Hand-over after my visit to a university rehabilitation laboratory.

They need a gait rehabilitation exoskeleton with its own standing frame: a brace on each leg, a harness that carries part of the patient's weight, hand rails, a console and a mount for their treadmill deck. The patients are relearning to walk; most have a weak right push-off.

- Patients to 100 kg. 30 % weight relief while walking. Proof load 2,500 N. If the legs give way with 50 mm of slack, the knees must not reach the floor.
- From standing, the harness goes down 300 mm to a chair and up 130 mm for the deck, set by one helper.
- Thigh lengths 410 to 460 mm, chest girths 820 to 980 mm. Lower legs are fitted to each patient's measure. Hips and knees swing freely and bend to 80 degrees for sitting.
- Right ankle: 15 N m of push-off help. Left ankle free.
- Their deck is 1.2 m long. One end has two 10 mm pins, 516 mm apart. Raise that end by at least 100 mm with 90 kg on it, and hold it without power. Fingers must be safe there (ISO 13854).
- They also want to walk on the bare floor with the deck out.
- Ceiling 2.5 m, floor length 2.0 m, door 1.1 m wide and 2.0 m high. Nothing fixed to the building. At most 90 kg.
- 200 N on a hand rail must not tip it.
- A stop within reach of patient and therapist.
- 220 V, at most 90 W. Laboratory air to 10 bar at a 7.2 mm coupling.
- Eight half-hour sessions a day, indoors.

Volume is 20 sets a year. Building one should cost no more than 6,000 euros.

**Design reasoning**

**What the brief loads**

1. **Fall.** A 100 kg patient weighs 981 N. Suspension of 10 N/mm stretches 29 mm at 30 % relief. After 50 mm of slack, 5x² = 981(x + 50) gives x = 238 mm and 2,380 N, just under the proof load. With knees at 440 mm, the fall of 288 mm leaves 152 mm. Stiffer suspension raises the force; softer suspension lets the knees down.

2. **Steps.** At 60 steps a minute, eight half hours are 14,400 steps a day, over three million a year. Welds in the load path must be judged by fatigue.

3. **Hinge stops.** A lower leg with its brace weighs about 7 kg, centred 0.2 m below the knee: 14 N m, doubled for the swing to about 30 N m.

**Holding a patient up without crowding the therapist**

4. **A leaning arch with a rear post.** An upright arch over the hips would put its legs where the therapist works. I lean the arch 10 degrees, so its legs pass about 245 mm ahead of the hips while the crown stays plumb above them. Without a third post, the proof load's cross component, 2,500 × sin 10° = 434 N, would bend the legs about 52 mm even on rigid feet. The rear post closes the triangle.

5. **Tube 48.3 × 2, S355.** The hangers sit 270 mm inside the arch's legs. As a simple beam the crown sees 1,250 × 0.27 = 338 N m, or 104 MPa on 3,234 mm³. Half-shell doublers, 3 mm thick, lie under the joints at the arch feet and both ends of the post, so none of these lands directly on the 2 mm wall of the floor tube or the crown.

6. **Arch split at about 1 m, rear post at its foot.** Whole, the gantry stands 2.3 m high and will not pass the door upright. Turned sleeves enter the upper tubes by 75 mm and are cross-bolted.

**Relief, height and fall arrest in one hanging line**

7. **Rubber belts on spools.** Each side has a belt of 5 N/mm. A counterweight would need 30 kg of iron in a 90 kg machine. A pleated tape loop inside each belt ends the stretch at about 250 mm and is meant to hold if the rubber tears; the jolt then is still to be worked out.

8. **Straps set by hand.** An electric hoist would take a large share of the cost aim. Four straps run over rollers and back through cam buckles. A helper who stands on the floor and pulls a tail down gains no force by that: 981 / 4 = 245 N a tail, before friction, for a hanging patient whose weight all four straps share. Pulled in turn by one helper, a tail takes more. Sewn end stops 12 mm thick cannot pass the 5.8 mm throats.

9. **Cross bolts 8 mm, class 12.9.** The top one carries 1,250 N in mid-span: 1,250 × 57 / 4 = 17.8 N m, or 354 MPa. Ordinary stainless bolts would leave little reserve.

10. **A vest that closes on the trunk.** The load runs in webbing through two leg loops and two waist belts. The vest's sides are open between limp bands, so the panels draw in.

**Legs that swing freely, and one ankle that pushes**

11. **Passive hips and knees.** Four motors would break the cost aim, and nobody asked for torque there. A 5 mm stainless bar turns in a milled aluminium fork with a 7.2 mm slot; two 1 mm acetal washers leave 0.2 mm of play. A 5 mm pin in a notch ends the travel.

12. **Thigh length.** Eight holes at 12.5 mm pitch take two screws 25 mm apart. That gives six lengths, from 402.5 to 465 mm.

13. **Air muscle at the right heel.** A geared motor would hang more weight on the calf. The muscle gives 350 N stretched and 210 N shortened, on levers of 72 and 85 mm: 25 and 18 N m. The toe springs take about 2 N m of that. Both legs have the brackets, so the muscle could be moved to the left, with its hose and insole.

**Raising the deck, and keeping the frame upright**

14. **Lift.** Arms with eyes 176 mm above a pivot turn through 70 degrees: 176 × (1 − cos 70°) = 116 mm. Lowered, the deck asks 90 × 9.81 × 0.176 × sin 70° = 146 N m. A 2,200 N actuator on a 120 mm crank has a 109 mm lever there, so 240 N m; upright it has 77 mm and 169 N m, where the load passes over the pivot. Its self-locking screw holds without power.

15. **Pivot shafts 20 mm, 42CrMo4.** The bush's middle lies 16.5 mm outside the lower bar's end. With the actuator's 2,200 N there, the shaft bends by 36 N m, or 46 MPa. PTFE-lined bushes need no greasing.

16. **Ties to the gantry.** 200 N at the hand rail's 1.07 m is 214 N m. The treadmill frame's 33 kg resist about 120 N m sideways, so alone it tips. Three flat bars screw it to the gantry's floor tube. A crossbar between the rails, 263 mm behind the hips, would catch the toes on the bare floor, and the rails do without one. At a rail's end, 550 mm beyond its cheek plate, 200 N sideways bend the 80 × 40 × 2 tube by 200 × 550³ / (3 × 210,000 × 131,000) = 0.4 mm. The actuator's 2,200 N, 44 mm beside the rail's middle, bend it by 0.3 mm.

**Making twenty a year**

- Frame: bent or sawn tube and laser-cut or folded sheet, MIG-welded and powder-coated. Bearing seats are reamed after welding.
- Braces: laser-cut stainless bars, bent on the brake.
- Calf and foot shells, handrail elbows: sintered PA12. A 15,000 euro mould would add 750 euros a set in the first year and could not follow a patient's measure. One shell form serves both legs.
- Console: two ABS shells, vacuum-formed with 4 degrees of draft.
- Forks, hangers and spools: machined 6061.
- Harness: cut cloth, webbing and foam, sewn, glued and riveted.
- Bought: actuator, muscle, valve, regulator, belts, buckles, carabiners, supply, stops, bushes and screws.

**Wires and air**

- Mains enters the front crossmember through a gland, with a fuse each in line and neutral and a two-pole switch. A medical 24 V supply sits under a closed cover.
- Either stop button drops two relays in series, which cut actuator and valve.
- Air is regulated to 4 bar outside the cover. The hose goes up the left post, takes a loose turn for the harness's travel and passes the right brace's hinges on their axes. The insole switches' lead follows it.

**Assembly and service**

1. Weld and coat the base and the lifting frame; press in the bushes.
2. Lower the lifting frame in, push the shafts through and pin them. Pin in the actuator.
3. Add posts, electrics and cover, then console and hand rails.
4. Weld and coat the gantry's lower part and its arch. Set the floor tube on the ties and screw it down. Lower arch and rear post together onto the three sleeves.
5. Hang the suspension. Build the braces on the bench and join them to pelvic section and vest.
6. Thread the straps, sew their end stops, rivet on the waist belts and proof-load.

The harness comes off at the carabiners, once the air hose and the insole's lead are disconnected. The pivot shafts have M6 threads for a puller.

**Check against the brief**

- Proof load 2,500 N: to be tested on every set.
- Fall: met by calculation, 152 mm left under the knees; webbing stretch is to be tested. A pair of belts under 2 × 981 × 300 / 250² = 9.4 N/mm would jolt into the tape loops, so that must be specified as the pair's least stiffness.
- 30 % relief: met standing, under 30 mm of stretch. In walking, each 10 mm of hip rise or fall shifts it by 100 N; that swing must be worked out. Nothing displays the force, so the therapist judges it until a scale is added.
- Harness travel: met by calculation, 330 mm down and 250 mm up. Whether one helper can raise a 100 kg patient from the chair is to be tested; if not, the straps need a winch. With the lift fully up, the deck, whose far end lies 729 mm ahead of the patient, stands about 130 + 116 × 729 / 1,200 = 200 mm high there; that must be checked on their deck. A 460 mm thigh, 20 longer than drawn, with a lower leg to match, adds about 40 on any deck, so 240 in all. The belts' 29 mm of stretch make it 269 against 250: missed, so the hanging line must be shortened. On the level deck 130 + 40 + 29 = 199 is enough. An arch 100 mm lower would leave only 150.
- Thigh: met, 402.5 to 465 mm. Chest: estimated 740 to 1,100 mm, to be tested. The pelvic shell has one width inside its liner, 370 mm; the laboratory must say whether its patients' hips fit.
- Lower leg to measure: met by the sintered shells, made new for each patient; the 82 mm clear width between the ankle plates' liners is fixed, and their ankles must be checked against it.
- Sitting: met, hips and knees bend to 95 degrees.
- Right push-off: about 16 N m net at its weakest, with the full 4 bar at the muscle, against 15. That is thin and must be tested; a shortfall calls for a stronger muscle. Left ankle: free but for its toe springs.
- Deck: met, 116 mm with 90 kg, held by the screw.
- Finger gap: estimated at 27 mm between lifting frame and cover, against 25; to be measured. Under the lower bar it is missed: as the lift goes down, the bumper there comes within about 3 mm of the floor. Crank and actuator have no guard, so the gaps there must be checked too. The deck's end swings back 176 × sin 70° = 165 mm as it sinks, and would hit a rigid guard. A folding bellows round lifting frame and crank, and a fixed guard over the actuator, must keep fingers out of all these places; the guard's openings and the room for both under the deck are still open.
- Bare floor: missed. With the deck out, the floor between the rails is clear for about 445 mm behind the hips, and after push-off the heel comes 440 × sin 4° + 365 × sin 44° + 105 = 390 mm behind them. But the frame doesn't roll, so the patient can only step on the spot. The laboratory must say whether that is enough.
- Room: met, 2,334 high, 1,754 long and 985 wide, with nothing fixed to the building. Door: met in sections, up to 985 wide against 1,100, the 2.2 m rear post lying flat.
- Mass: estimated at 76 kg; 15 % more would still pass, but bellows, guard, step and thicker joints must share the 14 kg left.
- Tipping: met by calculation, about 320 N m against 214.
- Stops: met, one at the patient's right hand and one on the console. Where that hand is weak too, the box must move to the left rail.
- Supply: met, about 52 W at 24 V, so 65 W of 90 from the mains even at 80 % efficiency. Air: met, regulator rated to 10 bar.
- Fatigue: weld stress estimated at up to 74 MPa in a 700 N step, right at the limit of 74, and has to be tested. A crack could drop a patient, and for such parts EN 1993-1-9 divides the limit by 1.35. So it is missed: tube or doubler there must be thickened, at some cost in mass, until the stress is at most 74 / 1.35 = 55 MPa. A 3 mm wall on all the gantry's tube would give 74 × 3,234 / 4,555 = 53 MPa, but it would add 13 kg and leave 1 kg of the 90 for bellows, guard and step. So the thickness has to be worked out joint by joint. The life of belts and air muscle isn't shown; their makers must give it.
- Cost: not costed, so the 6,000 euros aren't shown; the parts list must be priced before release. Passive joints, hand-set straps and the absence of moulds serve it.

Trade-offs for the laboratory to confirm: the console stands behind the patient, so the therapist works its keys from the side. The lift is behind the patient too, so raising the deck makes the walk downhill; for uphill, the treadmill frame would have to stand ahead. The floor tube, 58 mm high, must be stepped over. That one I don't accept, as it can trip a patient: a broad loose step, about 70 mm high and so halfway up to the deck, must cover it at the entrance. A ramp at 1 in 12 would be 700 mm long, and the floor leaves 2,000 − 1,754 = 246. The rear post halves that end and the tube curves away on both sides of it, so the step's shape and footing have to be worked out. The treadmill frame stands 60 mm left of the gantry's middle, so the right hand rail is 120 mm nearer than the left; other ties could centre it.

The model that follows has no bellows, guard, entrance step, shortened hanging line or thickened joints yet. Next:

1. Work out and draw in bellows, guard, entrance step and the shorter hanging line; they hold up its release.
2. Work out and draw in the thicker tube or doubler before any tube is cut; it holds it up too.
3. Ask the laboratory about the bare floor and the trade-offs above, also before any tube is cut; its answer can change the frame.

design.py (build123d, millimetres) builds the pieces and their assembly, and ends with product, the parts list, where each made piece names the folder of its shop programs. Part 1 of 5:

FILE: design.py
"""Harness gait trainer: gantry, harness, two long leg braces, and a treadmill frame with its lifting frame."""

import functools
import math

from build123d import *


X, Y, Z = Vector(1, 0, 0), Vector(0, 1, 0), Vector(0, 0, 1)
SIDES = (-1, 1)  # left, right
CLEAR = {3: 3.4, 4: 4.5, 5: 5.5, 6: 6.6, 8: 9}  # clearance holes, ISO 273 medium
WASHER = {4: (12, 4.3, 1), 6: (12, 6.4, 1.6), 8: (16, 8.4, 1.6)}  # outside, bore, thickness: ISO 7089, the M4 ISO 7093
RIVET_D, RIVET_HOLE, VENT_D, LEAD_IN = 4, 4.2, 4, 0.5
PRESS = 0.02  # a dowel's hole is reamed this much small


def sin(angle):
    return math.sin(math.radians(angle))


def cos(angle):
    return math.cos(math.radians(angle))


def tan(angle):
    return math.tan(math.radians(angle))


# ---- Gantry
TUBE_D, TUBE_WALL, TUBE_BEND = 48.3, 2, 260  # drawn tube to EN 10305-2, its bore within 0.2 and without a bead
COPE_D, COPE_START = 48.5, 8
GANTRY_X, GANTRY_REAR, FOOT_H = 465, 1720, 10
FLOOR_Z = FOOT_H + TUBE_D / 2
ARCH_FOOT, ARCH_LEAN, ARCH_HIGH, LEG_TOP = 1178, 10, 2272, 970
CROWN_Y, CROWN_Z = ARCH_FOOT - ARCH_HIGH * sin(ARCH_LEAN), FLOOR_Z + ARCH_HIGH * cos(ARCH_LEAN)
SLEEVE_D, SLEEVE_BORE, SLEEVE_LOW, SLEEVE_HIGH, COLLAR = 43.9, 38, 22, 75, 6
SPLICE_HOLE, SOCKET_TOP = 40, 50
CRADLE_D, CRADLE_WALL, CRADLE_END = 55, 3, 92
CRADLE_RISE = CRADLE_D / 2 - CRADLE_WALL - TUBE_D / 2
DOUBLER_L = 120  # half shells of the cradle's section
LEG_COPE_Z = -CRADLE_RISE / cos(ARCH_LEAN)  # where an arch leg's axis meets its doubler's
STAY_END, STAY_BOLTS, STAY_PLUG, STAY_THREAD = 28, (44, 72), 60, 22
SADDLES = [(s * GANTRY_X, y, 0) for y in (120, 780, 1260) for s in SIDES] + [(s * 110, GANTRY_REAR, 90) for s in SIDES]
SADDLE_PILOT, SADDLE_SEAT = 3.8, 6
FLOOR_PATH = [(-GANTRY_X, 0, 0), (-GANTRY_X, GANTRY_REAR, 0), (GANTRY_X, GANTRY_REAR, 0), (GANTRY_X, 0, 0)]
ARCH_PATH = [(-GANTRY_X, 0, LEG_TOP + COLLAR), (-GANTRY_X, 0, ARCH_HIGH), (GANTRY_X, 0, ARCH_HIGH), (GANTRY_X, 0, LEG_TOP + COLLAR)]
STAY_Z = CROWN_Z - FLOOR_Z
REAR_PATH = [(0, 0, SOCKET_TOP + COLLAR), (0, 0, STAY_Z), (0, CROWN_Y + STAY_END - GANTRY_REAR, STAY_Z)]
LEVEL = Vector(0, cos(ARCH_LEAN), -sin(ARCH_LEAN))  # the floor's y, seen from the leaning arch

# ---- Hangers, spools and spreaders
HANGER_X, HANGER_W, HANGER_TOP, HANGER_LOW, HANGER_SCREW, JAW_SCREW = 195, 22, 62, 60, 51, -34
HANGER_BACK, HANGER_EAR, JAW_THREAD, EYE_THREAD = 42, 13, 17, 15
CAP_FRONT, CAP_EAR, CAP_GAP, CAP_JAW, CAP_LOW = 34, 12, 1.5, 24, 44
ARCH_HOLES = [(s * GANTRY_X, 0, LEG_TOP + COLLAR + SPLICE_HOLE) for s in SIDES]
HANGER_HOLES = [Vector(s * HANGER_X, 0, ARCH_HIGH) - LEVEL * (TUBE_D - TUBE_WALL) / 2 for s in SIDES]
REAR_HOLE = (0, 0, SOCKET_TOP + COLLAR + SPLICE_HOLE)
STAY_HOLES = [(0, CROWN_Y + y - GANTRY_REAR, STAY_Z + (TUBE_D - TUBE_WALL) / 2) for y in STAY_BOLTS]
EYE_DROP, EYE_R, LINK_ROD, LINK_PLAY = 18, 14, 8, 0.6  # an M8 eye bolt of grade 8, with the sizes of DIN 580
SNAP_R, SNAP_STRAIGHT = 16, 44
CROSS_D, CROSS_L, CROSS_THREAD, CROSS_HOLE = 8, 60, 11, 8.2  # shoulder screws, their shoulders through both plates
LINK_T, LINK_W, LINK_PITCH = 3, 17, 52
LINK_GAP = CROSS_L - 2 * LINK_T
ROLLER_D, ROLLER_L = 12, LINK_GAP - 0.3
BAR_SPACER_D, BAR_SPACER_L = 12, 21
SPOOL_D, SPOOL_CORE, SPOOL_FLANGE, SPOOL_PITCH = 62, 50, 3, 74
BELT_W, BELT_T, BELT_GIVE = 47, 4, 250  # the pair gives a mean 10 N/mm, and catches a fall within its give
STOP_LINK_T, STOP_LINK_W, PLEATS, PLEAT_PITCH, PLEAT_BEND, SPOOL_HUB = 1.5, 10, 14, 4, 1.8, 14
SPOOL_L, SPOOL_W = LINK_GAP / 2 - 0.1, (LINK_GAP - STOP_LINK_W - 1) / 2
SPREAD, SPREAD_DROP, SPREAD_HUB = 85, 20, 12
TOP_BAR_Z = LINK_ROD + 0.1 - 2 * SNAP_R - SNAP_STRAIGHT
SPOOL_Z = (TOP_BAR_Z - LINK_PITCH, TOP_BAR_Z - LINK_PITCH - SPOOL_PITCH)
HANG_POSE = {-1: (0, -61, -61), 1: (12, -6, 18)}

# ---- Harness, about the middle between the hips
PELVIS_AT = (0, CROWN_Y, 880)  # plumb under the crown
HARNESS_DROP, HARNESS_RISE, REEVING = 330, 250, 2  # down onto a chair, up onto a deck; twice as much webbing runs through the buckles
WEB_W, WIDE_WEB, WEB_T, THROAT = 40, 50, 2, 5.8
BUCKLE_OFF, CAM_H, CAM_BITE = 4.4, 24, 0.4  # a buckle holds its webbing this far off its base
WEB_OFF = WEB_T + BUCKLE_OFF
VEST_T, VEST_X, VEST_BACK, VEST_FRONT, VEST_FACET, VEST_GAP = 4, 192, -126, 118, 63, 40
VEST_LOW, VEST_WING, VEST_FLARE, VEST_SHOULDER, VEST_TOP = 108, 456, 560, 746, 770
PANEL_X, PANEL_CREST, VEST_BEND = 135, 72, 52
VEST_SIDE, VEST_CHEST = 300, 360  # the arm scoops end 75 under the armpits of a user of 1.67 m
SCOOP_START, OPENING_START, OPENING_END = 196, 225, 366  # round from the spine
VEST_BAND, OPENING_R = 32, 12  # each side is open between two limp bands, so the girth inside draws in from 1100 to 740
VEST_HALF = [(VEST_X, VEST_BACK), (VEST_X, VEST_FRONT - VEST_FACET), (VEST_X - VEST_FACET, VEST_FRONT), (VEST_GAP, VEST_FRONT)]
VEST_PATH = [(-x, y) for x, y in VEST_HALF[::-1]] + VEST_HALF
VEST_OUT, VEST_REAR = VEST_X + VEST_T / 2, VEST_BACK - VEST_T / 2
WINDOW_W, WINDOWS, EYELET_Z, EYELET_D = 80, ((430, 552), (570, 678)), 710, 11
STIFF_T, STIFF_X, STIFF_LOW, STIFF_TOP = 4, 124, 200, 735
VEST_PAD_T, SIDE_PAD = 8, (50, VEST_BAND - 2)
STRAP_X, BUCKLE_Z, BUCKLE_H, BUCKLE_BASE, BUCKLE_RIVET_X, BUCKLE_RIVET_Z = 97, 385, 32, 1.5, 13, (-46, 28)
BUCKLE_HOLES = [(k * BUCKLE_RIVET_X, z) for k in SIDES for z in BUCKLE_RIVET_Z]
BUCKLE_RIVETS = [(s * STRAP_X + x, BUCKLE_Z + z) for s in SIDES for x, z in BUCKLE_HOLES]
SLIDER_Z = {-1: 1615, 1: 1675}
STRAP_TAIL, STRAP_SEWN, STRAP_CREST = 170, (299, 430), 765  # a front and a rear strap are sewn on down to these heights
HANK_LOW, HANK_FOLDS, HANK_PITCH, HANK_BEND = (112, 50), 5, 3, 1.4  # the long tails of a front and a rear strap hang folded down to these heights
END_STOP_L, END_STOP_PLIES = 30, 5  # bar-tacked on a tail's end: 12 thick with it, against a buckle's throat of 5.8
FRONT_BUCKLE_Z, BUCKLE_TAB = 282, 180
ROLLER_SPAN, STRAP_END_TOP = ROLLER_D + WEB_T + 0.1, CAM_H / 2 + HARNESS_RISE + 70  # above it the same webbing goes on to the roller
FLAP_L, FLAP_LOW, FLAP_H, FLAP_ANGLE, FLAP_BEND = 126, 425, 120, 25, VEST_BEND + VEST_T  # a flap stands out from a rear corner, behind the arm
FLAP_ROOT, FLAP_WAY = Vector(VEST_X - VEST_BEND + FLAP_BEND * tan(FLAP_ANGLE / 2), VEST_BACK - VEST_T), Vector(cos(FLAP_ANGLE), sin(FLAP_ANGLE))
FLAP_PATH = [(PANEL_X + 3, FLAP_ROOT.Y), *(tuple(FLAP_ROOT + FLAP_WAY * run)[:2] for run in (0, FLAP_L))]
SHOULDER_ROOT = Vector(FLAP_ROOT.X + (VEST_T + WEB_T + (VEST_T - WEB_T) * cos(FLAP_ANGLE)) / 2 / sin(FLAP_ANGLE), VEST_REAR - WEB_T / 2)
SHOULDER_PATH, SHOULDER_BEND = [(105, SHOULDER_ROOT.Y), *(tuple(SHOULDER_ROOT + FLAP_WAY * run)[:2] for run in (0, 160))], 30
SHOULDER_LINE, SHOULDER_W, SHOULDER_R = [(-70, 688), (6, 688), (134, 590), (88, 505)], 22, 40  # along the flap, and height
SHOULDER_TAIL, SHOULDER_TAIL_AT = 140, (112, 390)  # along the flap, and height
CROTCH_Z, CROTCH_FLAT, CROTCH_SLOPE, LOOP_PAD_T, LOOP_PAD_RUN = -80, 45, 48, 6, 80  # below the hips
LOOP_TILT, LOOP_BEND, LOOP_IN, LOOP_JOG, LOOP_TOP, LOOP_BUCKLE_Z = 6, 30, 113, (77, 96), 520, 132
LOOP_BACK, LOOP_FRONT, LOOP_LOW = VEST_REAR - WEB_T / 2, VEST_FRONT + (VEST_T + WEB_T) / 2 + BUCKLE_OFF, CROTCH_Z - LOOP_PAD_T - WEB_T / 2
LOOP_KNEE = LOOP_LOW + (LOOP_IN - CROTCH_FLAT) * tan(CROTCH_SLOPE)
LOOP_PATH = [(LOOP_BACK, LOOP_TOP), (LOOP_BACK, LOOP_JOG[1]), (-LOOP_IN, LOOP_JOG[0]), (-LOOP_IN, LOOP_KNEE), (-CROTCH_FLAT, LOOP_LOW),
             (CROTCH_FLAT, LOOP_LOW), (LOOP_IN, LOOP_KNEE), (LOOP_IN, LOOP_JOG[0]), (LOOP_FRONT, LOOP_JOG[1]), (LOOP_FRONT, LOOP_BUCKLE_Z + STRAP_TAIL)]
LOOP_PAD_OFF = (WEB_T + LOOP_PAD_T) / 2
LOOP_PAD_PATH = [(s * (CROTCH_FLAT - LOOP_PAD_OFF * tan(CROTCH_SLOPE / 2) + run * cos(CROTCH_SLOPE)), LOOP_LOW + LOOP_PAD_OFF + run * sin(CROTCH_SLOPE))
                 for s, run in ((-1, LOOP_PAD_RUN), (-1, 0), (1, 0), (1, LOOP_PAD_RUN))]
WAIST_Z, WAIST_SLANT, WAIST_BEND, WAIST_LAP, WAIST_JOG = (180, 238), 2, 48, (22, 52), (118, 136)  # the belts pass inside the uprights
BELT_RIVETS, CAP_RIVET_D, CAP_RIVET_H = ((25, 8), (45, -8)), 10, 1.2  # round a rear corner, and above a belt's middle
TAB_L, TAB_W, TAB_Z = 136, 50, (330, 380)

# ---- Braces
THIGH, SHANK, SOLE = 440, 365, 75
HIP_RANGE, KNEE_RANGE, ANKLE_RANGE = (-20, 95), (0, 95), (-15, 15)
BAR_W, BAR_T, BAR_BEND, BAR_HEAD = 20, 5, 8, 17
FORK_W, FORK_SLOT, FORK_R, FORK_DEPTH, THRUST_T, THRUST_D = 22, 7.2, 18.5, 21, 1, 21  # the washers take a tilt at 0.55 degrees, before the bush binds
PIN_D, BUSH_D, STOP_R, STOP_D = 8, 10, 13.5, 5
HIP_X = VEST_OUT + BAR_T + FORK_W / 2
KNEE_X, LEG_X = 220, 145
HOUSING_W, HOUSING_TOP, HOUSING_SCREWS = 30, 64, (34, 54)
HOUSING_SLIT = 1
UPRIGHT_LOW, UPRIGHT_TOP, UPRIGHT_RIVETS = 22, VEST_SIDE, (VEST_LOW + VEST_BAND / 2, VEST_SIDE - VEST_BAND / 2)
BACK_D, BACK_WALL, BACK_BORE, BACK_Y, BACK_BEND = 16, 1.5, 16.1, -134, 100
BACK_PATH = [(-HIP_X, HOUSING_W / 2, 0), (-HIP_X, BACK_Y, 0), (HIP_X, BACK_Y, 0), (HIP_X, HOUSING_W / 2, 0)]
BAND_T, BAND_BACK, BAND_END, BAND_BEND, BAND_Z = 3, -124, 62, 87, (-8, 64)
BAND_DIP, BAND_RIVETS = 36, ((46, 4), (46, 24))
LINER_T, LINER_END, LINER_Z = 6, 32, (0, 70)
BARREL_D, BARREL_FLANGE, BARREL_RIM = 8, 15, 1.2  # flanged sleeve nuts M5, in the pelvic band and at the ankles
FRONT_Y, FRONT_START, FRONT_BEND, FRONT_LAP, FRONT_Z = 118, 26, 50, 70, (-6, 34)
SLIDER_W, SLIDER_TOP, CHANNEL_LOW, CHANNEL_W, SLIDER_SCREWS = 30, 185, 70, 20.5, (150, 175)
THIGH_BAR_X = KNEE_X + (FORK_W - BAR_T) / 2 - HIP_X
THIGH_PATH = [(0, BAR_HEAD), (0, -40), (THIGH_BAR_X, -76), (THIGH_BAR_X, -325)]
ADJUST_PITCH, ADJUST_HOLES = 12.5, 8
SHANK_KINK, SHANK_ANGLE, SHANK_END = 212, 10, 76  # kink above the ankle; length below it
SHANK_PATH = [(0, BAR_HEAD), (0, SHANK_KINK - SHANK), (-SHANK_END * sin(SHANK_ANGLE), SHANK_KINK - SHANK - SHANK_END * cos(SHANK_ANGLE))]
SHANK_SCREWS, SHANK_LOW_SCREW = (238, 290), 64
SHELL_T, CALF_MID, CALF_OPEN, CALF_SCOOP = 3, -4, 14, 253
CALF_ROWS = [(25, 43, 45), (75, 45, 48), (140, 57, 61), (205, 67, 72), (255, 69, 73), (310, 68, 68)]  # height above the ankle, half width, half depth
PAD_X, PAD_T, PAD_Y, PAD_Z = KNEE_X - LEG_X - BAR_T / 2, 7, (-14, 40), (222, 305)
ANKLE_X, ANKLE_T, ANKLE_W, ANKLE_LINER = 44, 4, 26, (34, 3)  # steel plates, 82 apart between their liners
ANKLE_KINK, ANKLE_FLARE, ANKLE_UP, ANKLE_SCREWS = 20, 7, 111, (30, 101)  # the calf plate leans out above its kink
PEG_R, PEG_D, PEG_SLOT = 28, 10, 10.3  # under each pivot a peg runs in a slot, whose ends stop the ankle
ANKLE_PATH = [(0, -PEG_R - 11), (0, ANKLE_KINK), (ANKLE_UP * sin(ANKLE_FLARE), ANKLE_KINK + ANKLE_UP * cos(ANKLE_FLARE))]
FOOT_PLATE_X = ANKLE_X + ANKLE_T + THRUST_T + 0.2
ANKLE_OUT = FOOT_PLATE_X + ANKLE_T
FOOT_PLATE = [(-13, 13), (-21, -30), (-12, -61), (85, -61), (85, -43), (40, -35), (21, -35), (13, 13)]
FOOT_SCREWS, FOOT_RIVET, BOSS_SEAT = ((-2, -52), (76, -52)), (55, -50), 16
ANKLE_CAP_D, ANKLE_CAP_T, BARREL_L = 28, 1.5, 11
SPRING_D, SPRING_WIRE, SPRING_HOLE, SPRING_EDGE = 10, 1.4, 3, 4.5  # a pair lifts the toes with 2 N m
SPRING_Y, SPRING_LOW, SPRING_UP = 30, -39.5, 18  # its holes, in the foot plate and above the calf plate's kink
EAR = [(41, 6), (46, 6), (46, 14), (ANKLE_OUT, 14), (ANKLE_OUT, 38), (46, 38), (39, 14)]  # on the calf shell, for the instep strap
EAR_Z, EAR_WEB = (46, 82), 5
HEEL_FLAP_PATH, HEEL_FLAP_BEND, HEEL_FLAP_Z = [(-22, -38.5), (0, -52.5), (22, -38.5)], 37, (-12, 50)  # lines the gap behind the ankle, which never shuts under 15
FOOT_ROWS = [(-SOLE, 21, -45, 47), (-66, 30, -55, 51), (-45, 37, -60, 53.5), (-18, 39, -57, 53.5), (-4, 39, -54, 53.5)]  # height, heel radius, back of the heel, toe radius
FOOT_TOE, FOOT_SOLE = 135, 4
FOOT_SIDE = [(-28, 0), (-14, -25), (100, -46), (195, -66)]
FOOT_STRAP_W, FOOT_STRAP_END, FOOT_STRAP_HIGH, FOOT_STRAP_BEND = 25, -10, 48, 30  # from its rivet
INSOLE, INSOLE_T, LEAD_AT, LEAD_HOLE = (43, 20, -159), 2, (25, -67), 4
SPINE_Y, SPINE_Z, SPINE_TILT, HEEL_Y, HEEL_Z = -77, 195, 7, -62, -38
CHANNEL_T, CHANNEL_OUT, CHANNEL_RIB, MUSCLE_PIN, MUSCLE_EYE = 1.5, 18, 8, 5, 7
CALF_BRACKET, HEEL_BRACKET = (-55, 50, (-42, 38), 24), (-19, 19, (-12, 12), 15)  # ends and screws, from the pin, and the pin's stand-off
MUSCLE_BODY, MUSCLE_NIPPLE, MUSCLE_ROD = 199, 193, 95
CLEVIS_PLAY, CLEVIS_END, E_CLIP = 0.4, 4, {5: (9, 4), 8: (12, 6)}  # DIN 6799 by its pin: outside, groove
CUFF_Z, CUFF_RIVET, CUFF_FRONT, CUFF_BEND, CUFF_LAP = (228, 284), (27, 258), 84, 34, 37
CUFF_LINER_T, CUFF_LINER_Z, SHIN_T, SHIN_Z = 3, (196, 286), 6, (160, 232)
INSTEP_Z, INSTEP_RIVET, INSTEP_FRONT, INSTEP_BEND, INSTEP_LAP = (48, 80), (27, 64), 72, 26, 20
ANKLE_PAD, ANKLE_PAD_AT = (10, 34, 62), (31, 81)
CLIP, CLIP_BORES, CLIP_HIGH = (16, 14, 10), ((-3.5, 6), (4, 3)), 6  # for the hose and the insole's lead
CUFF_TAIL = [(5, 244), (110, 236), (160, 266), (100, 290), (5, 282)]
WING_T, WING_W, WING_KINK, WING_ANGLE, WING_L, WING_BEND = 3, 26, 304, 18, 70, 20
WING_PATH = [(WING_T / 2, PAD_Z[0] + 4), (WING_T / 2, WING_KINK), (WING_T / 2 + WING_L * sin(WING_ANGLE), WING_KINK + WING_L * cos(WING_ANGLE))]

# ---- Treadmill frame, about its own middle
FRAME_X, POST_X, POST_Y, POST_LEAN = -60, 350, 92, 17
POST_W, POST_DEEP, POST_R, WALL = 40, 110, 18, 2
POST_PAD, PLATE_T, POST_TOP, POST_DRAIN = 3, 10, 1042, 18
POST_FRONT_SCREWS, POST_SIDE_SCREWS, NUTSERT_D = (143, 746), (30, 115, 157), 11  # up the post
TOP_Y, PLATE_L = POST_Y + (POST_TOP - PLATE_T) * tan(POST_LEAN), POST_DEEP / cos(POST_LEAN)
PLATE_SCREWS, CABLE_WAY, CABLE_WAY_D, BUSH_CLEAR = (-10, 35), -40, 14, 19
POST_CABLE, POST_HOSE, CRUSH_D, CRUSH_WALL = 58, (205, 1030), 15, 3  # ways into the right and the left post
RAIL_LOW, RAIL_H, RAIL_END, BOX_R = FOOT_H, 80, 800, 3
RAIL_Z, RAIL_IN = RAIL_LOW + RAIL_H / 2, POST_X - POST_W / 2
RAIL_START = POST_Y + (POST_DEEP / 2 + PLATE_T) / cos(POST_LEAN) + RAIL_Z * tan(POST_LEAN)
END_PLATE_Z = (31, 160)
CHEEK_T = 4
CHEEK = [(43, 10), (250, 10), (250, 84), (186, 84), (186, 168), (112, 168), (88, 101), (43, 101)]
FRAME_TIES, FRAME_TIE_T, FRAME_TIE_W, FRAME_TIE_END = [(-1, 260), (-1, 700), (1, 370)], 8, {-1: 40, 1: 50}, 15  # they set the frame under the gantry and keep it from tipping
BEAM_T, BEAM_BEND, BEAM_X = 2, 3, RAIL_IN - CHEEK_T
BEAM_FRONT, BEAM_TOP, BEAM_LOW, BEAM_BACK = 44, 100, 10, 126
BEAM_PATH = [(72, BEAM_TOP - 1), (BEAM_FRONT + 1, BEAM_TOP - 1), (BEAM_FRONT + 1, BEAM_LOW + 1), (BEAM_BACK - 1, BEAM_LOW + 1), (BEAM_BACK - 1, 36)]
TRAY_Z = BEAM_LOW + BEAM_T
COVER_T, COVER_X, COVER_SLOPE, COVER_KNEE, COVER_SCREWS, COVER_SCREW_Z = 1.5, 325, 40, 75, (-280, 0, 280), 26
COVER_Y, COVER_Z = BEAM_BACK + COVER_T / 2, BEAM_TOP - BEAM_T - COVER_T / 2
COVER_PATH = [(60, COVER_Z), (COVER_KNEE, COVER_Z), (COVER_Y, COVER_Z - (COVER_Y - COVER_KNEE) * tan(COVER_SLOPE)), (COVER_Y, 16)]
GLAND_HOLE, COVER_GLAND_X, GLAND_DOWN = 12.2, (-308, -212, -188), 40  # for the actuator, the insole and the valve
PANEL_MID, PANEL_Z, PANEL_SIZE, PANEL_SCREW, PANEL_CUT = -225, 52, (136, 44), 60, (100, 32)
ROCKER_X, ROCKER_CUT, GLAND_X, FUSE_X, FUSE_D, PANEL_EARTH = -27, (30, 22), 8, 31, 12.5, (44, -10)  # seats of a two-pole rocker, an M12 gland and a 5 x 20 fuse holder
CLINCH_D, STANDOFF_D, STANDOFF_H = 5.4, 4.2, 8
CORD_EARTH, BOND_EARTH, COVER_EARTH_X = (-160, 108), (-135, 108), -115
SUPPLY_AT, SUPPLY_SIZE, SUPPLY_PITCH = (-18, 84), (109, 52, 33.5), (80, 40)
TERMINAL_X = SUPPLY_SIZE[0] / 2 - 9
FUSE_BLOCK_AT, FUSE_BLOCK, FUSE_BLOCK_PITCH, FUSE_TAB = (-212, 106), (36, 16, 18), 24, (8, 10)  # the neutral's fuse, on the tray; its tabs' length and height
AIR_X, AIR_Z, AIR_SIZE, AIR_PITCH, AIR_FITTING = (-205, -120), 28, (46, 26, 22), 34, 10  # valve and regulator, outside on the cover's back
AIR_STUDS = [x + k * AIR_PITCH / 2 for x in AIR_X for k in SIDES]
BOARD_AT, BOARD_SIZE, BOARD_T = (140, 92), (150, 58), 1.6
BOARD_HOLES = [(x, y) for x in (-70, 0, 70) for y in (-12, 24)]
HEADER_H = 10  # of a 3.5 mm terminal plug's upright socket
SUPPLY_PADS, VALVE_PLUG, RAM_PLUG, STOP_PLUG, KEYS_PLUG, FOOT_PLUG = ((-68, 8), (-68, 3)), (-50, 22), (-25, 22), (15, 22), (45.5, 22), (10, 7)

# ---- Handrails and console
GRIP_D, GRIP_WALL, GRIP_BEND = 32, 1.5, 64
CONSOLE_Y, CONSOLE_SIZE, CONSOLE_R, CONSOLE_DRAFT, CONSOLE_EDGE = 387, (755, 204), 26, 4, 9
TRAY_H, LID_H, SEAM = 38, 24, 0.4
CONSOLE_SHEET, TRAY_T, LID_T = 4, 2.8, 2.8  # the sheet, and the walls it is drawn to
STRIP_T, STRIP_X, STRIP_RIB_X, STRIP_Y, STRIP_H = 3, 367, 325, (380, 466), 24
STRIP_Z = POST_TOP + 2 * WASHER[8][2]  # the beam stands on two washers a bolt, and the tray hangs under it
TRAY_LOW, TRAY_PLAY = STRIP_Z - TRAY_T, 0.1  # the formed floor comes out up to this much thicker
STRIP_PATH = [(STRIP_Y[0], STRIP_H), (STRIP_Y[0], STRIP_T / 2), (STRIP_Y[1], STRIP_T / 2)]
GRIP_Z, GRIP_START, GRIP_SLOPE = STRIP_Z + STRIP_T + GRIP_D / 2, (468, 730), 17
GRIP_RUN, GRIP_LOOP = 385, 145
GRIP_PATH = [Vector(0, *GRIP_START)]
GRIP_PATH.append(GRIP_PATH[0] + Vector(0, cos(GRIP_SLOPE), sin(GRIP_SLOPE)) * GRIP_RUN)
GRIP_PATH.append(GRIP_PATH[1] + Z * GRIP_LOOP)
GRIP_PATH.append(Vector(0, GRIP_PATH[2].Y - (GRIP_Z - GRIP_PATH[2].Z) / tan(GRIP_SLOPE), GRIP_Z))
GRIP_PATH.append(Vector(0, TOP_Y + PLATE_SCREWS[0] - 16, GRIP_Z))
GRIP_WAY, GRIP_UNDER = Vector(0, cos(GRIP_SLOPE), sin(GRIP_SLOPE)), Vector(0, sin(GRIP_SLOPE), -cos(GRIP_SLOPE))
ELBOW_SPIGOT_D, ELBOW_SPIGOT, ELBOW_PILOT = 28.5, 40, 3.7
ELBOW_SCREW = GRIP_PATH[0] + GRIP_WAY * 22 + GRIP_UNDER * (GRIP_D / 2)
HUMP_H, HUMP_X, HUMP_CREST, HUMP_FACE, KEY_SLOPE, HUMP_SIDE, HUMP_EDGE = 92, 168, (-66, -40), 15, 28, 28, 16
MOUND_AT, MOUND_SIZE, MOUND_H = (285, -42), (136, 84), 8
PILLAR_D, PILLAR_PILOT, PILLAR_DEPTH = 16, 3.3, 16
PILLAR_H = TRAY_H + LID_H - LID_T - TRAY_T - STRIP_T
PILLARS = [(s * 285, y) for s in SIDES for y in (408, 448)]
KEYPAD_SIZE, KEYPAD_DOWN, KEYPAD_GAP, KEY_POST_D, KEY_POST_PILOT = (130, 56), 68, 9, 8, 2.3
KEYPAD_HOLES, KEYPAD_PLUG = [(x, k * 22) for x in (-59, 0, 59) for k in SIDES], (48, -10)
KEYS, KEY_HOLE = [(x, 8) for x in (-45, -15, 15, 45)], 10.5
LAMPS, LAMP_HOLE = [(x, -10) for x in (-30, -10, 10, 30)], 6
STOP_AT, STOP_HOLE = (112, 30), 22.5  # the 22 mm seat of IEC 60947-5-1
LID_HOLES = ((KEYS, KEY_HOLE), (LAMPS, LAMP_HOLE), ([STOP_AT], STOP_HOLE))
STOP_BOX_BACK, STOP_SADDLE, STOP_BOX, STOP_BOX_TOP, STOP_SCREWS = 75, (20, 30, 56), (44, 44, 50), 10, 22  # the user's own stop button, at the right hand

# ---- Lifting frame, about its pivot
PIVOT_Y, PIVOT_Z, LIFT_RANGE = 312, 38, 70  # the deck's eyes rise 116, a grade of 10 % on a deck of 1.2 m; the actuator's stroke ends with over 25 left to the cover and all on it (ISO 13854)
LOW_BAR_W, LOW_BAR_X, END_T = 40, 316, 20
TOP_BAR_W, TOP_BAR_HIGH, ARM_X, ARM_T, ARM_W, ARM_EYE, DECK_PIN = 30, 134, 258, 5, 36, 176, 10.5
STRUT_W, STRUT_X = 25, (-100, -32)
YOKE_X, YOKE_T, YOKE_W, YOKE_DEEP, YOKE_H = -52, 3, 36, 29, 44
YOKE_PATH = [(s * (YOKE_W - YOKE_T) / 2, y) for s, y in ((-1, YOKE_DEEP), (-1, YOKE_T / 2), (1, YOKE_T / 2), (1, YOKE_DEEP))]
YOKE_EYE = (0, YOKE_DEEP - 10, ARM_EYE - TOP_BAR_HIGH - TOP_BAR_W / 2)
RAIL_PIVOT = Vector(0, PIVOT_Y, PIVOT_Z - RAIL_Z)
SHAFT_D, SHAFT_FIT, SHAFT_L, DOWEL_D, PULLER_DEPTH = 20, 19.95, 50, 8, 10
SHAFT_START = LOW_BAR_X - END_T
BOSS_D, BOSS_SPIGOT, BOSS_FLANGE, BOSS_L, BOSS_BORE, ACCESS_D = 36, 30, 5, 15, 23, 22
SPACER_D, SPACER_BORE, SPACER_L = 35, SHAFT_D + 0.2, RAIL_IN - BOSS_FLANGE - LOW_BAR_X - 0.4
CRANK_R, CRANK_ANGLE, CRANK_T, CRANK_HUB, CRANK_END = 120, 50, 10, 20, 14
CRANK_TIP = Vector(0, CRANK_R * sin(CRANK_ANGLE), CRANK_R * cos(CRANK_ANGLE))
ANCHOR_T, ANCHOR_W, ANCHOR_BEND, ANCHOR_LEGS, ANCHOR_Z = 6, 48, 8, (-16, 26), (-65, 16)  # the actuator's anchor, about its pin
ANCHOR_PATH = [(s * (ANCHOR_W - ANCHOR_T) / 2, y) for s, y in ((-1, ANCHOR_LEGS[0]), (-1, ANCHOR_LEGS[1]), (1, ANCHOR_LEGS[1]), (1, ANCHOR_LEGS[0]))]
ANCHOR, RAM_X, RAM_PIN, RAM_HOLE = Vector(0, 425, 77), ANCHOR_W / 2 - RAIL_IN, 8, 8.1  # the actuator lies along the left rail, behind the post
RAM_D, RAM_BODY, RAM_ROD, RAM_CLEVIS, RAM_STROKE, RAM_SPARE, RAM_L = 40, 295, 20, 24, 140, 5, (CRANK_TIP - ANCHOR).length
RAIL_FOOT, BUMPER_H = 770, 12
PLUG_AT, AIR_PLUG_AT = (-520, -150, 18), (-560, -90, 7)


# ---- Places
def facing(at, way):
    """The place of a screw, nut or pin whose own z points that way."""
    return Location(Plane(at, z_dir=way))


def spot(place, x=0, y=0, z=0):
    return (place * Pos(x, y, z)).position


def heading(place, way):
    return spot(place, *way) - place.position


ARCH = Pos(0, ARCH_FOOT, FLOOR_Z) * Rot(ARCH_LEAN, 0, 0)
REAR = Pos(0, GANTRY_REAR, FLOOR_Z)
CROWN = Pos(0, CROWN_Y, CROWN_Z)
LEG_FEET = [Pos(s * GANTRY_X, ARCH_FOOT, FLOOR_Z) * Rot(0, 0, 90) for s in SIDES]
SPLICES = [*(ARCH * Pos(s * GANTRY_X, 0, LEG_TOP) for s in SIDES), REAR * Pos(0, 0, SOCKET_TOP)]
HANGER = {s: CROWN * Pos(s * HANGER_X, 0, 0) for s in SIDES}
HANG = {s: HANGER[s] * Pos(0, 0, -HANGER_LOW - EYE_DROP - EYE_R) * Rot(0, HANG_POSE[s][0], 0) * Rot(0, 0, HANG_POSE[s][1]) * Pos(0, 0, LINK_ROD + LINK_PLAY) for s in SIDES}
CROSS_BARS = [(0, TOP_BAR_Z), (0, SPOOL_Z[0]), (0, SPOOL_Z[1]), (-SPREAD, SPOOL_Z[1] - SPREAD_DROP), (SPREAD, SPOOL_Z[1] - SPREAD_DROP)]
PELVIS = Pos(*PELVIS_AT)
BUCKLE = {s: Pos(s * STRAP_X, VEST_REAR - WEB_T, BUCKLE_Z) for s in SIDES}
LOOP = {s: Pos(s * STRAP_X, 0, BUCKLE_Z) * Rot(0, s * LOOP_TILT, 0) * Pos(0, 0, -BUCKLE_Z) for s in SIDES}
FACET = {s: Pos(s * (VEST_X - VEST_FACET / 2), VEST_FRONT - VEST_FACET / 2, 0) * Rot(0, 0, 180 - s * 45) * Pos(0, -VEST_T / 2, 0) for s in SIDES}  # -y is outward
BREAST = Pos(0, VEST_FRONT + VEST_T / 2, 0) * Rot(0, 0, 180)
OUTWARD = {-1: Rot(0, 0, 180), 1: Rot(0, 0, 0)}  # turns a piece's +x to the outside
HIP = {s: PELVIS * Pos(s * HIP_X, 0, 0) for s in SIDES}
KNEE = {s: HIP[s] * Pos(s * (KNEE_X - HIP_X), 0, -THIGH) for s in SIDES}
ANKLE = {s: KNEE[s] * Pos(s * (LEG_X - KNEE_X), 0, -SHANK) for s in SIDES}
FORKS = [HIP[s] * OUTWARD[s] for s in SIDES] + [KNEE[s] * OUTWARD[s] for s in SIDES]
CALF_PLATE = Pos(ANKLE_X + ANKLE_T / 2, 0, 0)
FLARE = Pos(0, 0, ANKLE_KINK) * Rot(0, ANKLE_FLARE, 0)
SPRING_ENDS = Vector(FOOT_PLATE_X + ANKLE_T / 2, SPRING_Y, SPRING_LOW), spot(CALF_PLATE * FLARE, 0, SPRING_Y, SPRING_UP)
SPRING = {s: Location(Plane((s * SPRING_ENDS[0].X, SPRING_Y, SPRING_LOW + 0.2), x_dir=X * s, z_dir=Z)) * Rot(0, -Z.get_angle(SPRING_ENDS[1] - SPRING_ENDS[0]), 0) for s in SIDES}
SPRING_L = (SPRING_ENDS[1] - SPRING_ENDS[0]).length
FOOT_STRAP = Pos(0, *FOOT_RIVET) * Rot(90, 0, 0)
SPINE, HEEL = Pos(0, SPINE_Y, SPINE_Z) * Rot(SPINE_TILT, 0, 0), Pos(0, HEEL_Y, HEEL_Z)
MUSCLE_TOP, MUSCLE_LOW = spot(SPINE, y=-CALF_BRACKET[3]), spot(HEEL, y=-HEEL_BRACKET[3])
MUSCLE_L = (MUSCLE_TOP - MUSCLE_LOW).length
MUSCLE = ANKLE[1] * Location(Plane(MUSCLE_TOP, x_dir=X, z_dir=MUSCLE_TOP - MUSCLE_LOW))
CLIPS = [on * Location(Plane((x, 0, z), x_dir=Y, z_dir=X)) for on, x, z in ((ANKLE[1], PAD_X + BAR_T, 264), (HIP[1], THIGH_BAR_X + BAR_T / 2, -160), (PELVIS, VEST_OUT + BAR_T, 110))]
FRAME = Pos(FRAME_X, 0, 0)
POST = {s: FRAME * Pos(s * POST_X, POST_Y, 0) * Rot(-POST_LEAN, 0, 0) for s in SIDES}
PIVOT = FRAME * Pos(0, PIVOT_Y, PIVOT_Z)
RAM = PIVOT * Pos(RAM_X, 0, 0) * Location(Plane(ANCHOR, x_dir=X, z_dir=CRANK_TIP - ANCHOR))
MAINS = FRAME * Pos(PANEL_MID, BEAM_FRONT, PANEL_Z) * Rot(90, 0, 0)
COVER_FACE = Pos(0, COVER_KNEE, COVER_Z) * Rot(-COVER_SLOPE, 0, 0) * Pos(0, GLAND_DOWN, 0)
COVER_BACK = Location(Plane((0, BEAM_BACK + COVER_T, AIR_Z), x_dir=X, z_dir=Y))
CONSOLE = FRAME * Pos(0, CONSOLE_Y, TRAY_LOW + TRAY_H)
KEY_FACE = Pos(0, HUMP_CREST[1], HUMP_H) * Rot(-KEY_SLOPE, 0, 0) * Pos(0, KEYPAD_DOWN, 0)
KEYPAD = CONSOLE * KEY_FACE * Pos(0, 0, -LID_T - KEYPAD_GAP - BOARD_T)
BOARD = FRAME * Pos(*BOARD_AT, BEAM_LOW + STANDOFF_H)
RAIL_STOP = FRAME * Pos(GRIP_PATH[2] + X * POST_X) * Rot(-GRIP_SLOPE, 0, 0) * Pos(0, -STOP_BOX_BACK, 0)


def belt_rivets(height=0):
    """Seats of a waist belt's rivets on the vest's rear corners, z out of the belt."""
    return [Pos(s * (VEST_X - VEST_BEND), VEST_BACK + VEST_BEND, height + z) * Rot(0, 0, s * angle) * facing((0, -VEST_BEND - VEST_T / 2 - WEB_T, 0), -Y) for s in SIDES for angle, z in BELT_RIVETS]


def shank_screws(side):
    """Seats of the shank bar's screws on the calf shell, z out of the shell."""
    low = Pos(side * PAD_X, 0, SHANK_KINK) * Rot(0, side * SHANK_ANGLE, 0) * Pos(0, 0, -SHANK_LOW_SCREW)
    slip = -side * BAR_T / 2 * (1 - cos(SHANK_ANGLE))
    return [facing((side * PAD_X, 0, z), X * side) for z in SHANK_SCREWS] + [low * facing((slip, 0, 0), X * side)]


def plate_screws(side):
    """Seats of a calf plate's screws on the calf shell."""
    return [OUTWARD[side] * CALF_PLATE * FLARE * facing((-ANKLE_T / 2, 0, z), X) for z in ANKLE_SCREWS]


def foot_screws(side):
    """Seats of a foot plate's screws on the foot shell."""
    return [facing((side * FOOT_PLATE_X, y, z), X * side) for y, z in FOOT_SCREWS]


# ---- Features
def rod(at, way, d, length, mode=Mode.ADD):
    with Locations(Plane(at, z_dir=way)):
        Cylinder(d / 2, length, align=(Align.CENTER, Align.CENTER, Align.MIN), mode=mode)


def hole(at, way, d, depth):
    rod(at, way, d, depth, Mode.SUBTRACT)


def cross_hole(at, way, d, length):
    """A hole that reaches as far to both sides of its middle."""
    hole(Vector(at) - Vector(way) * (length / 2), way, d, length)


def lead_in(at, way, d):
    """The chamfer at the mouth of a seat."""
    with Locations(Plane(at, z_dir=way)):
        Cone(d / 2 + LEAD_IN, d / 2 - LEAD_IN, 2 * LEAD_IN, align=(Align.CENTER, Align.CENTER, Align.MIN), mode=Mode.SUBTRACT)


def block(xs, ys, zs, mode=Mode.ADD):
    with Locations((sum(xs) / 2, sum(ys) / 2, sum(zs) / 2)):
        Box(abs(xs[1] - xs[0]), abs(ys[1] - ys[0]), abs(zs[1] - zs[0]), mode=mode)


def outline(points, plane=Plane.XY, radius=0):
    with BuildSketch(plane) as sketch:
        with BuildLine():
            FilletPolyline(points, radius=radius, close=True) if radius else Polyline(points, close=True)
        make_face()
    return sketch.sketch


def turned(points):
    """Revolves a half section of (radius, z) about Z."""
    revolve(outline(points, Plane.XZ), Axis.Z)


def band(path, radius, thickness, plane=Plane.XY):
    """The section of a folded or rolled sheet, from its middle line."""
    with BuildSketch(plane) as sketch:
        with BuildLine():
            FilletPolyline(path, radius=radius)
        trace(line_width=thickness)
    return sketch.sketch


def u_path(half_width, ends, across):
    return [(-half_width, ends), (-half_width, across), (half_width, across), (half_width, ends)]


def closure(half_width, ends, across, lap):
    """The middle lines of a strap and of the tab that closes over it with hook and loop."""
    return [[(s * half_width, ends), (s * half_width, y), (-s * lap, y)] for s, y in ((1, across), (-1, across + WEB_T))]


def middle_line(path, radius):
    with BuildLine() as line:
        FilletPolyline(path, radius=radius)
    return line.wire()


def slanted_strip(path, radius, start, end, low, high):
    """A solid astride a wall, from start to end along its middle line; low and high are its edges' heights at both ends."""
    line, sections = middle_line(path, radius), []
    for k in range(17):
        f = k / 16
        u = (start + (end - start) * f) / line.length
        at, side = line @ u, (line % u).cross(Z) * 8
        z0, z1 = (a + (b - a) * f for a, b in (low, high))
        sections.append(Wire.make_polygon([at - side + Z * z0, at + side + Z * z0, at + side + Z * z1, at - side + Z * z1]))
    return Solid.make_loft(sections)


def bent_tube(path, radius, d, wall):
    with BuildPart() as tube:
        with BuildLine():
            FilletPolyline(path, radius=radius)
        with BuildSketch(Plane(path[0], z_dir=Vector(path[1]) - Vector(path[0]))):
            Circle(d / 2)
            Circle(d / 2 - wall, mode=Mode.SUBTRACT)
        sweep()
    return tube.part


def box_section(plane, w, h, r=BOX_R):
    with BuildSketch(plane) as sketch:
        RectangleRounded(w, h, r)
        RectangleRounded(w - 2 * WALL, h - 2 * WALL, r - WALL, mode=Mode.SUBTRACT)
    return sketch.sketch


def stop_notch(first, last, pin_r, pin_d, plane):
    """The notch in a hinge's rim in which a stop pin runs from one angle to the other."""
    with BuildSketch(plane) as sketch:
        Polygon((0, 0), *(Vector(3 * pin_r, 0).rotate(Axis.Z, first + (last - first) * k / 3) for k in range(4)), align=None)
        for angle in (first, last):
            with PolarLocations(1.5 * pin_r, 1, angle):
                Rectangle(3 * pin_r, pin_d)
        Circle(pin_r - pin_d / 2 - 0.5, mode=Mode.SUBTRACT)
    return sketch.sketch


def mirrored(part):
    with BuildPart() as piece:
        add(part.mirror(Plane.YZ))
    return piece.part


# ---- Gantry
def make_floor_tube():
    with BuildPart() as piece:
        add(bent_tube(FLOOR_PATH, TUBE_BEND, TUBE_D, TUBE_WALL))
        for x, y, _ in SADDLES:
            hole((x, y, 0), -Z, SADDLE_PILOT, TUBE_D)
        for s, y in FRAME_TIES:
            cross_hole((s * GANTRY_X, y, 0), Z, CLEAR[6], 2 * TUBE_D)
    return piece.part


def coped_tube(top, cope_way, cope_d, cope_z):
    with BuildPart() as piece:
        with BuildSketch(Plane.XY.offset(COPE_START)):
            Circle(TUBE_D / 2)
            Circle(TUBE_D / 2 - TUBE_WALL, mode=Mode.SUBTRACT)
        extrude(amount=top - COPE_START)
        cross_hole((0, 0, cope_z), cope_way, cope_d, 3 * TUBE_D)
    return piece.part


def make_arch_leg():
    return coped_tube(LEG_TOP, LEVEL, CRADLE_D, LEG_COPE_Z)


def make_post_socket():
    return coped_tube(SOCKET_TOP, X, CRADLE_D, -CRADLE_RISE)


@functools.cache
def make_splice_sleeve():
    with BuildPart() as piece:
        r, top = SLEEVE_D / 2, COLLAR + SLEEVE_HIGH
        turned([(SLEEVE_BORE / 2, -SLEEVE_LOW), (r - 1, -SLEEVE_LOW), (r, 1 - SLEEVE_LOW), (r, 0), (TUBE_D / 2, 0), (TUBE_D / 2, COLLAR),
                (r, COLLAR), (r, top - 2), (r - 2, top), (SLEEVE_BORE / 2, top)])
        cross_hole((0, 0, COLLAR + SPLICE_HOLE), Y, CLEAR[6], TUBE_D)
    return piece.part


def make_arch():
    with BuildPart() as piece:
        add(bent_tube(ARCH_PATH, TUBE_BEND, TUBE_D, TUBE_WALL))
        for at in ARCH_HOLES:
            cross_hole(at, Y, CLEAR[6], 2 * TUBE_D)
        for at in HANGER_HOLES:
            cross_hole(at, LEVEL, CLEAR[6], 3 * TUBE_WALL)
    return piece.part


def make_rear_post():
    with BuildPart() as piece:
        add(bent_tube(REAR_PATH, TUBE_BEND, TUBE_D, TUBE_WALL))
        cross_hole(REAR_HOLE, Y, CLEAR[6], 2 * TUBE_D)
        for at in STAY_HOLES:
            cross_hole(at, Z, CLEAR[8], 3 * TUBE_WALL)
    return piece.part


def make_stay_plug():
    """Fills the rear post's end; two M8 screws in it draw the post up tight in its cradle."""
    with BuildPart() as piece:
        rod((0, 0, 0), Z, SLEEVE_D, STAY_PLUG)
        chamfer(piece.edges().sort_by(Axis.Z)[-1], 1)
        for y in STAY_BOLTS:
            hole((SLEEVE_D / 2, 0, y - STAY_END), -X, 8, STAY_THREAD)
    return piece.part


@functools.cache
def make_tube_doubler():
    """Welded on all round, it spreads the moment at an arch leg's foot or an end of the rear post: at the crown up to 173 N m at proof load, 152 MPa at the weld's toe, and 42 MPa in a step of 700 N."""
    with BuildPart() as piece:
        with BuildSketch(Plane.YZ):
            Circle(CRADLE_D / 2)
            Circle(CRADLE_D / 2 - CRADLE_WALL, mode=Mode.SUBTRACT)
        extrude(amount=DOUBLER_L / 2, both=True)
        split(bisect_by=Plane.XY)
        hole((0, 0, 0), Z, VENT_D, CRADLE_D)
    return piece.part


def make_stay_cradle():
    """A closed socket on the back of the crown, welded all round, for the rear post's end."""
    with BuildPart() as piece:
        rod((0, COPE_START, 0), Y, CRADLE_D, CRADLE_END - COPE_START)
        hole((0, 0, 0), Y, CRADLE_D - 2 * CRADLE_WALL, CRADLE_END)
        cross_hole((0, -CRADLE_RISE, CRADLE_RISE), X, CRADLE_D, 2 * CRADLE_D)
        for y in STAY_BOLTS:
            hole((0, y, 0), Z, CLEAR[8], CRADLE_D)
    return piece.part


# ---- Hangers, spools and spreaders
@functools.cache
def make_hanger_body():
    """Its back has no hole: even without the cap it bears the proof load at 50 MPa."""
    seat = COPE_D / 2
    with BuildPart() as piece:
        with BuildSketch(Plane.YZ) as side:
            with BuildLine():
                Polyline((0, seat), (0, HANGER_TOP), (HANGER_EAR, HANGER_TOP), (HANGER_EAR, 40), (HANGER_BACK, 18), (HANGER_BACK, -24),
                         (HANGER_EAR, -HANGER_LOW), (-HANGER_EAR, -HANGER_LOW), (-HANGER_EAR, -seat), (0, -seat))
                ThreePointArc((0, -seat), (seat, 0), (0, seat))
            make_face()
            fillet(side.vertices().filter_by_position(Axis.X, HANGER_EAR, HANGER_BACK), 7)
        extrude(amount=HANGER_W / 2, both=True)
        hole((0, 0, HANGER_SCREW), Y, 6, HANGER_EAR)
        hole((0, -HANGER_EAR, JAW_SCREW), Y, 6, JAW_THREAD)
        hole((0, 0, -HANGER_LOW), Z, 8, EYE_THREAD)
    return piece.part

@functools.cache
def make_hanger_cap():
    """Screwed flat on the body's jaw, it closes the ring. The top screw squeezes the arch, and the middle one's tip stands in a hole of its wall."""
    with BuildPart() as piece:
        with BuildSketch(Plane.YZ) as side:
            Polygon((-CAP_GAP, HANGER_TOP), (-CAP_EAR, HANGER_TOP), (-CAP_EAR, 34), (-CAP_FRONT, 14), (-CAP_FRONT, -15), (-CAP_JAW, -25), (-CAP_JAW, -CAP_LOW),
                    (-HANGER_EAR, -CAP_LOW), (-HANGER_EAR, 0), (-CAP_GAP, 0), align=None)
            Circle(COPE_D / 2, mode=Mode.SUBTRACT)
            fillet([v for v in side.vertices() if v.X < (-CAP_GAP - 1 if v.Y > 0 else -HANGER_EAR - 1) and v.Y > JAW_SCREW], 7)
        extrude(amount=HANGER_W / 2, both=True)
        for z, d in ((HANGER_SCREW, CLEAR[6]), (0, 6), (JAW_SCREW, CLEAR[6])):
            hole((0, 0, z), -Y, d, CAP_FRONT)
    return piece.part


@functools.cache
def make_spool():
    """Two of these, with the stop link round their hubs, carry one end of a belt."""
    bore, hub, core, rim = CROSS_HOLE / 2, SPOOL_HUB / 2, SPOOL_CORE / 2, SPOOL_D / 2
    with BuildPart() as piece:
        turned([(bore, 0), (rim - 0.5, 0), (rim, 0.5), (rim, SPOOL_FLANGE), (core, SPOOL_FLANGE), (core, SPOOL_W), (hub, SPOOL_W), (hub, SPOOL_L), (bore, SPOOL_L)])
    return piece.part


@functools.cache
def make_stop_link():
    """A slack loop of tape, gathered in pleats inside the belt; it ends the stretch, and holds the user if the belt tears."""
    r, inner = (SPOOL_HUB + STOP_LINK_T) / 2, STOP_LINK_T
    outer = inner + (BELT_GIVE + 2 * (r - inner)) / PLEATS + (4 - math.pi) * PLEAT_BEND
    xs = [r, *[outer, inner] * (PLEATS // 2 - 1), outer, r]
    pleats = [(x, ((PLEATS - 1) / 2 - k) * PLEAT_PITCH) for k in range(PLEATS) for x in xs[k:k + 2]]
    with BuildPart() as piece:
        with BuildSketch():
            SlotCenterToCenter(SPOOL_PITCH, SPOOL_HUB + 2 * STOP_LINK_T, rotation=90)
            SlotCenterToCenter(SPOOL_PITCH, SPOOL_HUB, rotation=90, mode=Mode.SUBTRACT)
            Rectangle(SPOOL_CORE, SPOOL_PITCH - 2, mode=Mode.SUBTRACT)
            with PolarLocations(0, 2):
                add(band([(r, SPOOL_PITCH / 2), *pleats, (r, -SPOOL_PITCH / 2)], PLEAT_BEND, STOP_LINK_T))
        extrude(amount=STOP_LINK_W / 2, both=True)
    return piece.part


def make_strap_roller():
    return washer_of(ROLLER_D, CROSS_HOLE, ROLLER_L)


def make_bar_spacer():
    """Two keep the carabiner in the middle of the top bolt."""
    return washer_of(BAR_SPACER_D, CROSS_HOLE, BAR_SPACER_L)


def make_spool_link():
    with BuildPart() as piece:
        with BuildSketch():
            SlotCenterToCenter(LINK_PITCH, LINK_W, rotation=90)
            with GridLocations(0, LINK_PITCH, 1, 2):
                Circle(CROSS_HOLE / 2, mode=Mode.SUBTRACT)
        extrude(amount=LINK_T / 2, both=True)
    return piece.part


def taper(big, small, at):
    """The flanks that join a circle at the origin to a smaller one."""
    at = Vector(at)
    turn = math.degrees(math.acos((big - small) / at.length))
    left, right = (at.normalized().rotate(Axis.Z, k * turn) for k in (1, -1))
    Circle(big)
    Polygon(right * big, at + right * small, at + left * small, left * big, align=None)
    with Locations(at):
        Circle(small)


@functools.cache
def make_spreader():
    with BuildPart() as piece:
        with BuildSketch():
            for s in SIDES:
                taper(SPREAD_HUB, LINK_W / 2, (s * SPREAD, -SPREAD_DROP))
            with Locations((0, 0), *((s * SPREAD, -SPREAD_DROP) for s in SIDES)):
                Circle(CROSS_HOLE / 2, mode=Mode.SUBTRACT)
        extrude(amount=LINK_T / 2, both=True)
    return piece.part


# ---- Harness
def back_openings(more, rivets=BUCKLE_RIVETS):
    """Windows, eyelet and rivet holes of the back panel."""
    with BuildSketch(Plane.XZ) as sketch:
        for low, high in WINDOWS:
            with Locations((0, (low + high) / 2)):
                RectangleRounded(WINDOW_W + 2 * more, high - low + 2 * more, 6)
        with Locations((0, EYELET_Z)):
            Circle(EYELET_D / 2 + more)
        for at in rivets:
            with Locations(at):
                Circle(RIVET_HOLE / 2)
    return sketch.sketch


def side_opening(side, start, low, high):
    """Cuts a round-cornered opening in one side of the vest, its ends square to the cloth."""
    line, ends = middle_line([(0, VEST_BACK), *((side * x, y) for x, y in VEST_HALF)], VEST_BEND), []
    for run, way in zip((start, OPENING_END), (1, -1)):
        at, along = line @ (run / line.length), line % ((run + 3 * way) / line.length) * way
        with BuildSketch(Plane(at + Z * low, x_dir=along, z_dir=along.cross(Z))) as end:
            RectangleRounded(3 * OPENING_R, high - low, OPENING_R, align=Align.MIN)
        extrude(end.sketch, 2 * OPENING_R, both=True, mode=Mode.SUBTRACT)
        ends.append((line @ ((run + 1.5 * OPENING_R * way) / line.length)).Y)
    block((0, 2 * side * VEST_X), ends, (low, high), Mode.SUBTRACT)


def belt_holes(height=0):
    for seat in belt_rivets(height):
        cross_hole(seat.position, heading(seat, Z), RIVET_HOLE, 4 * VEST_T)
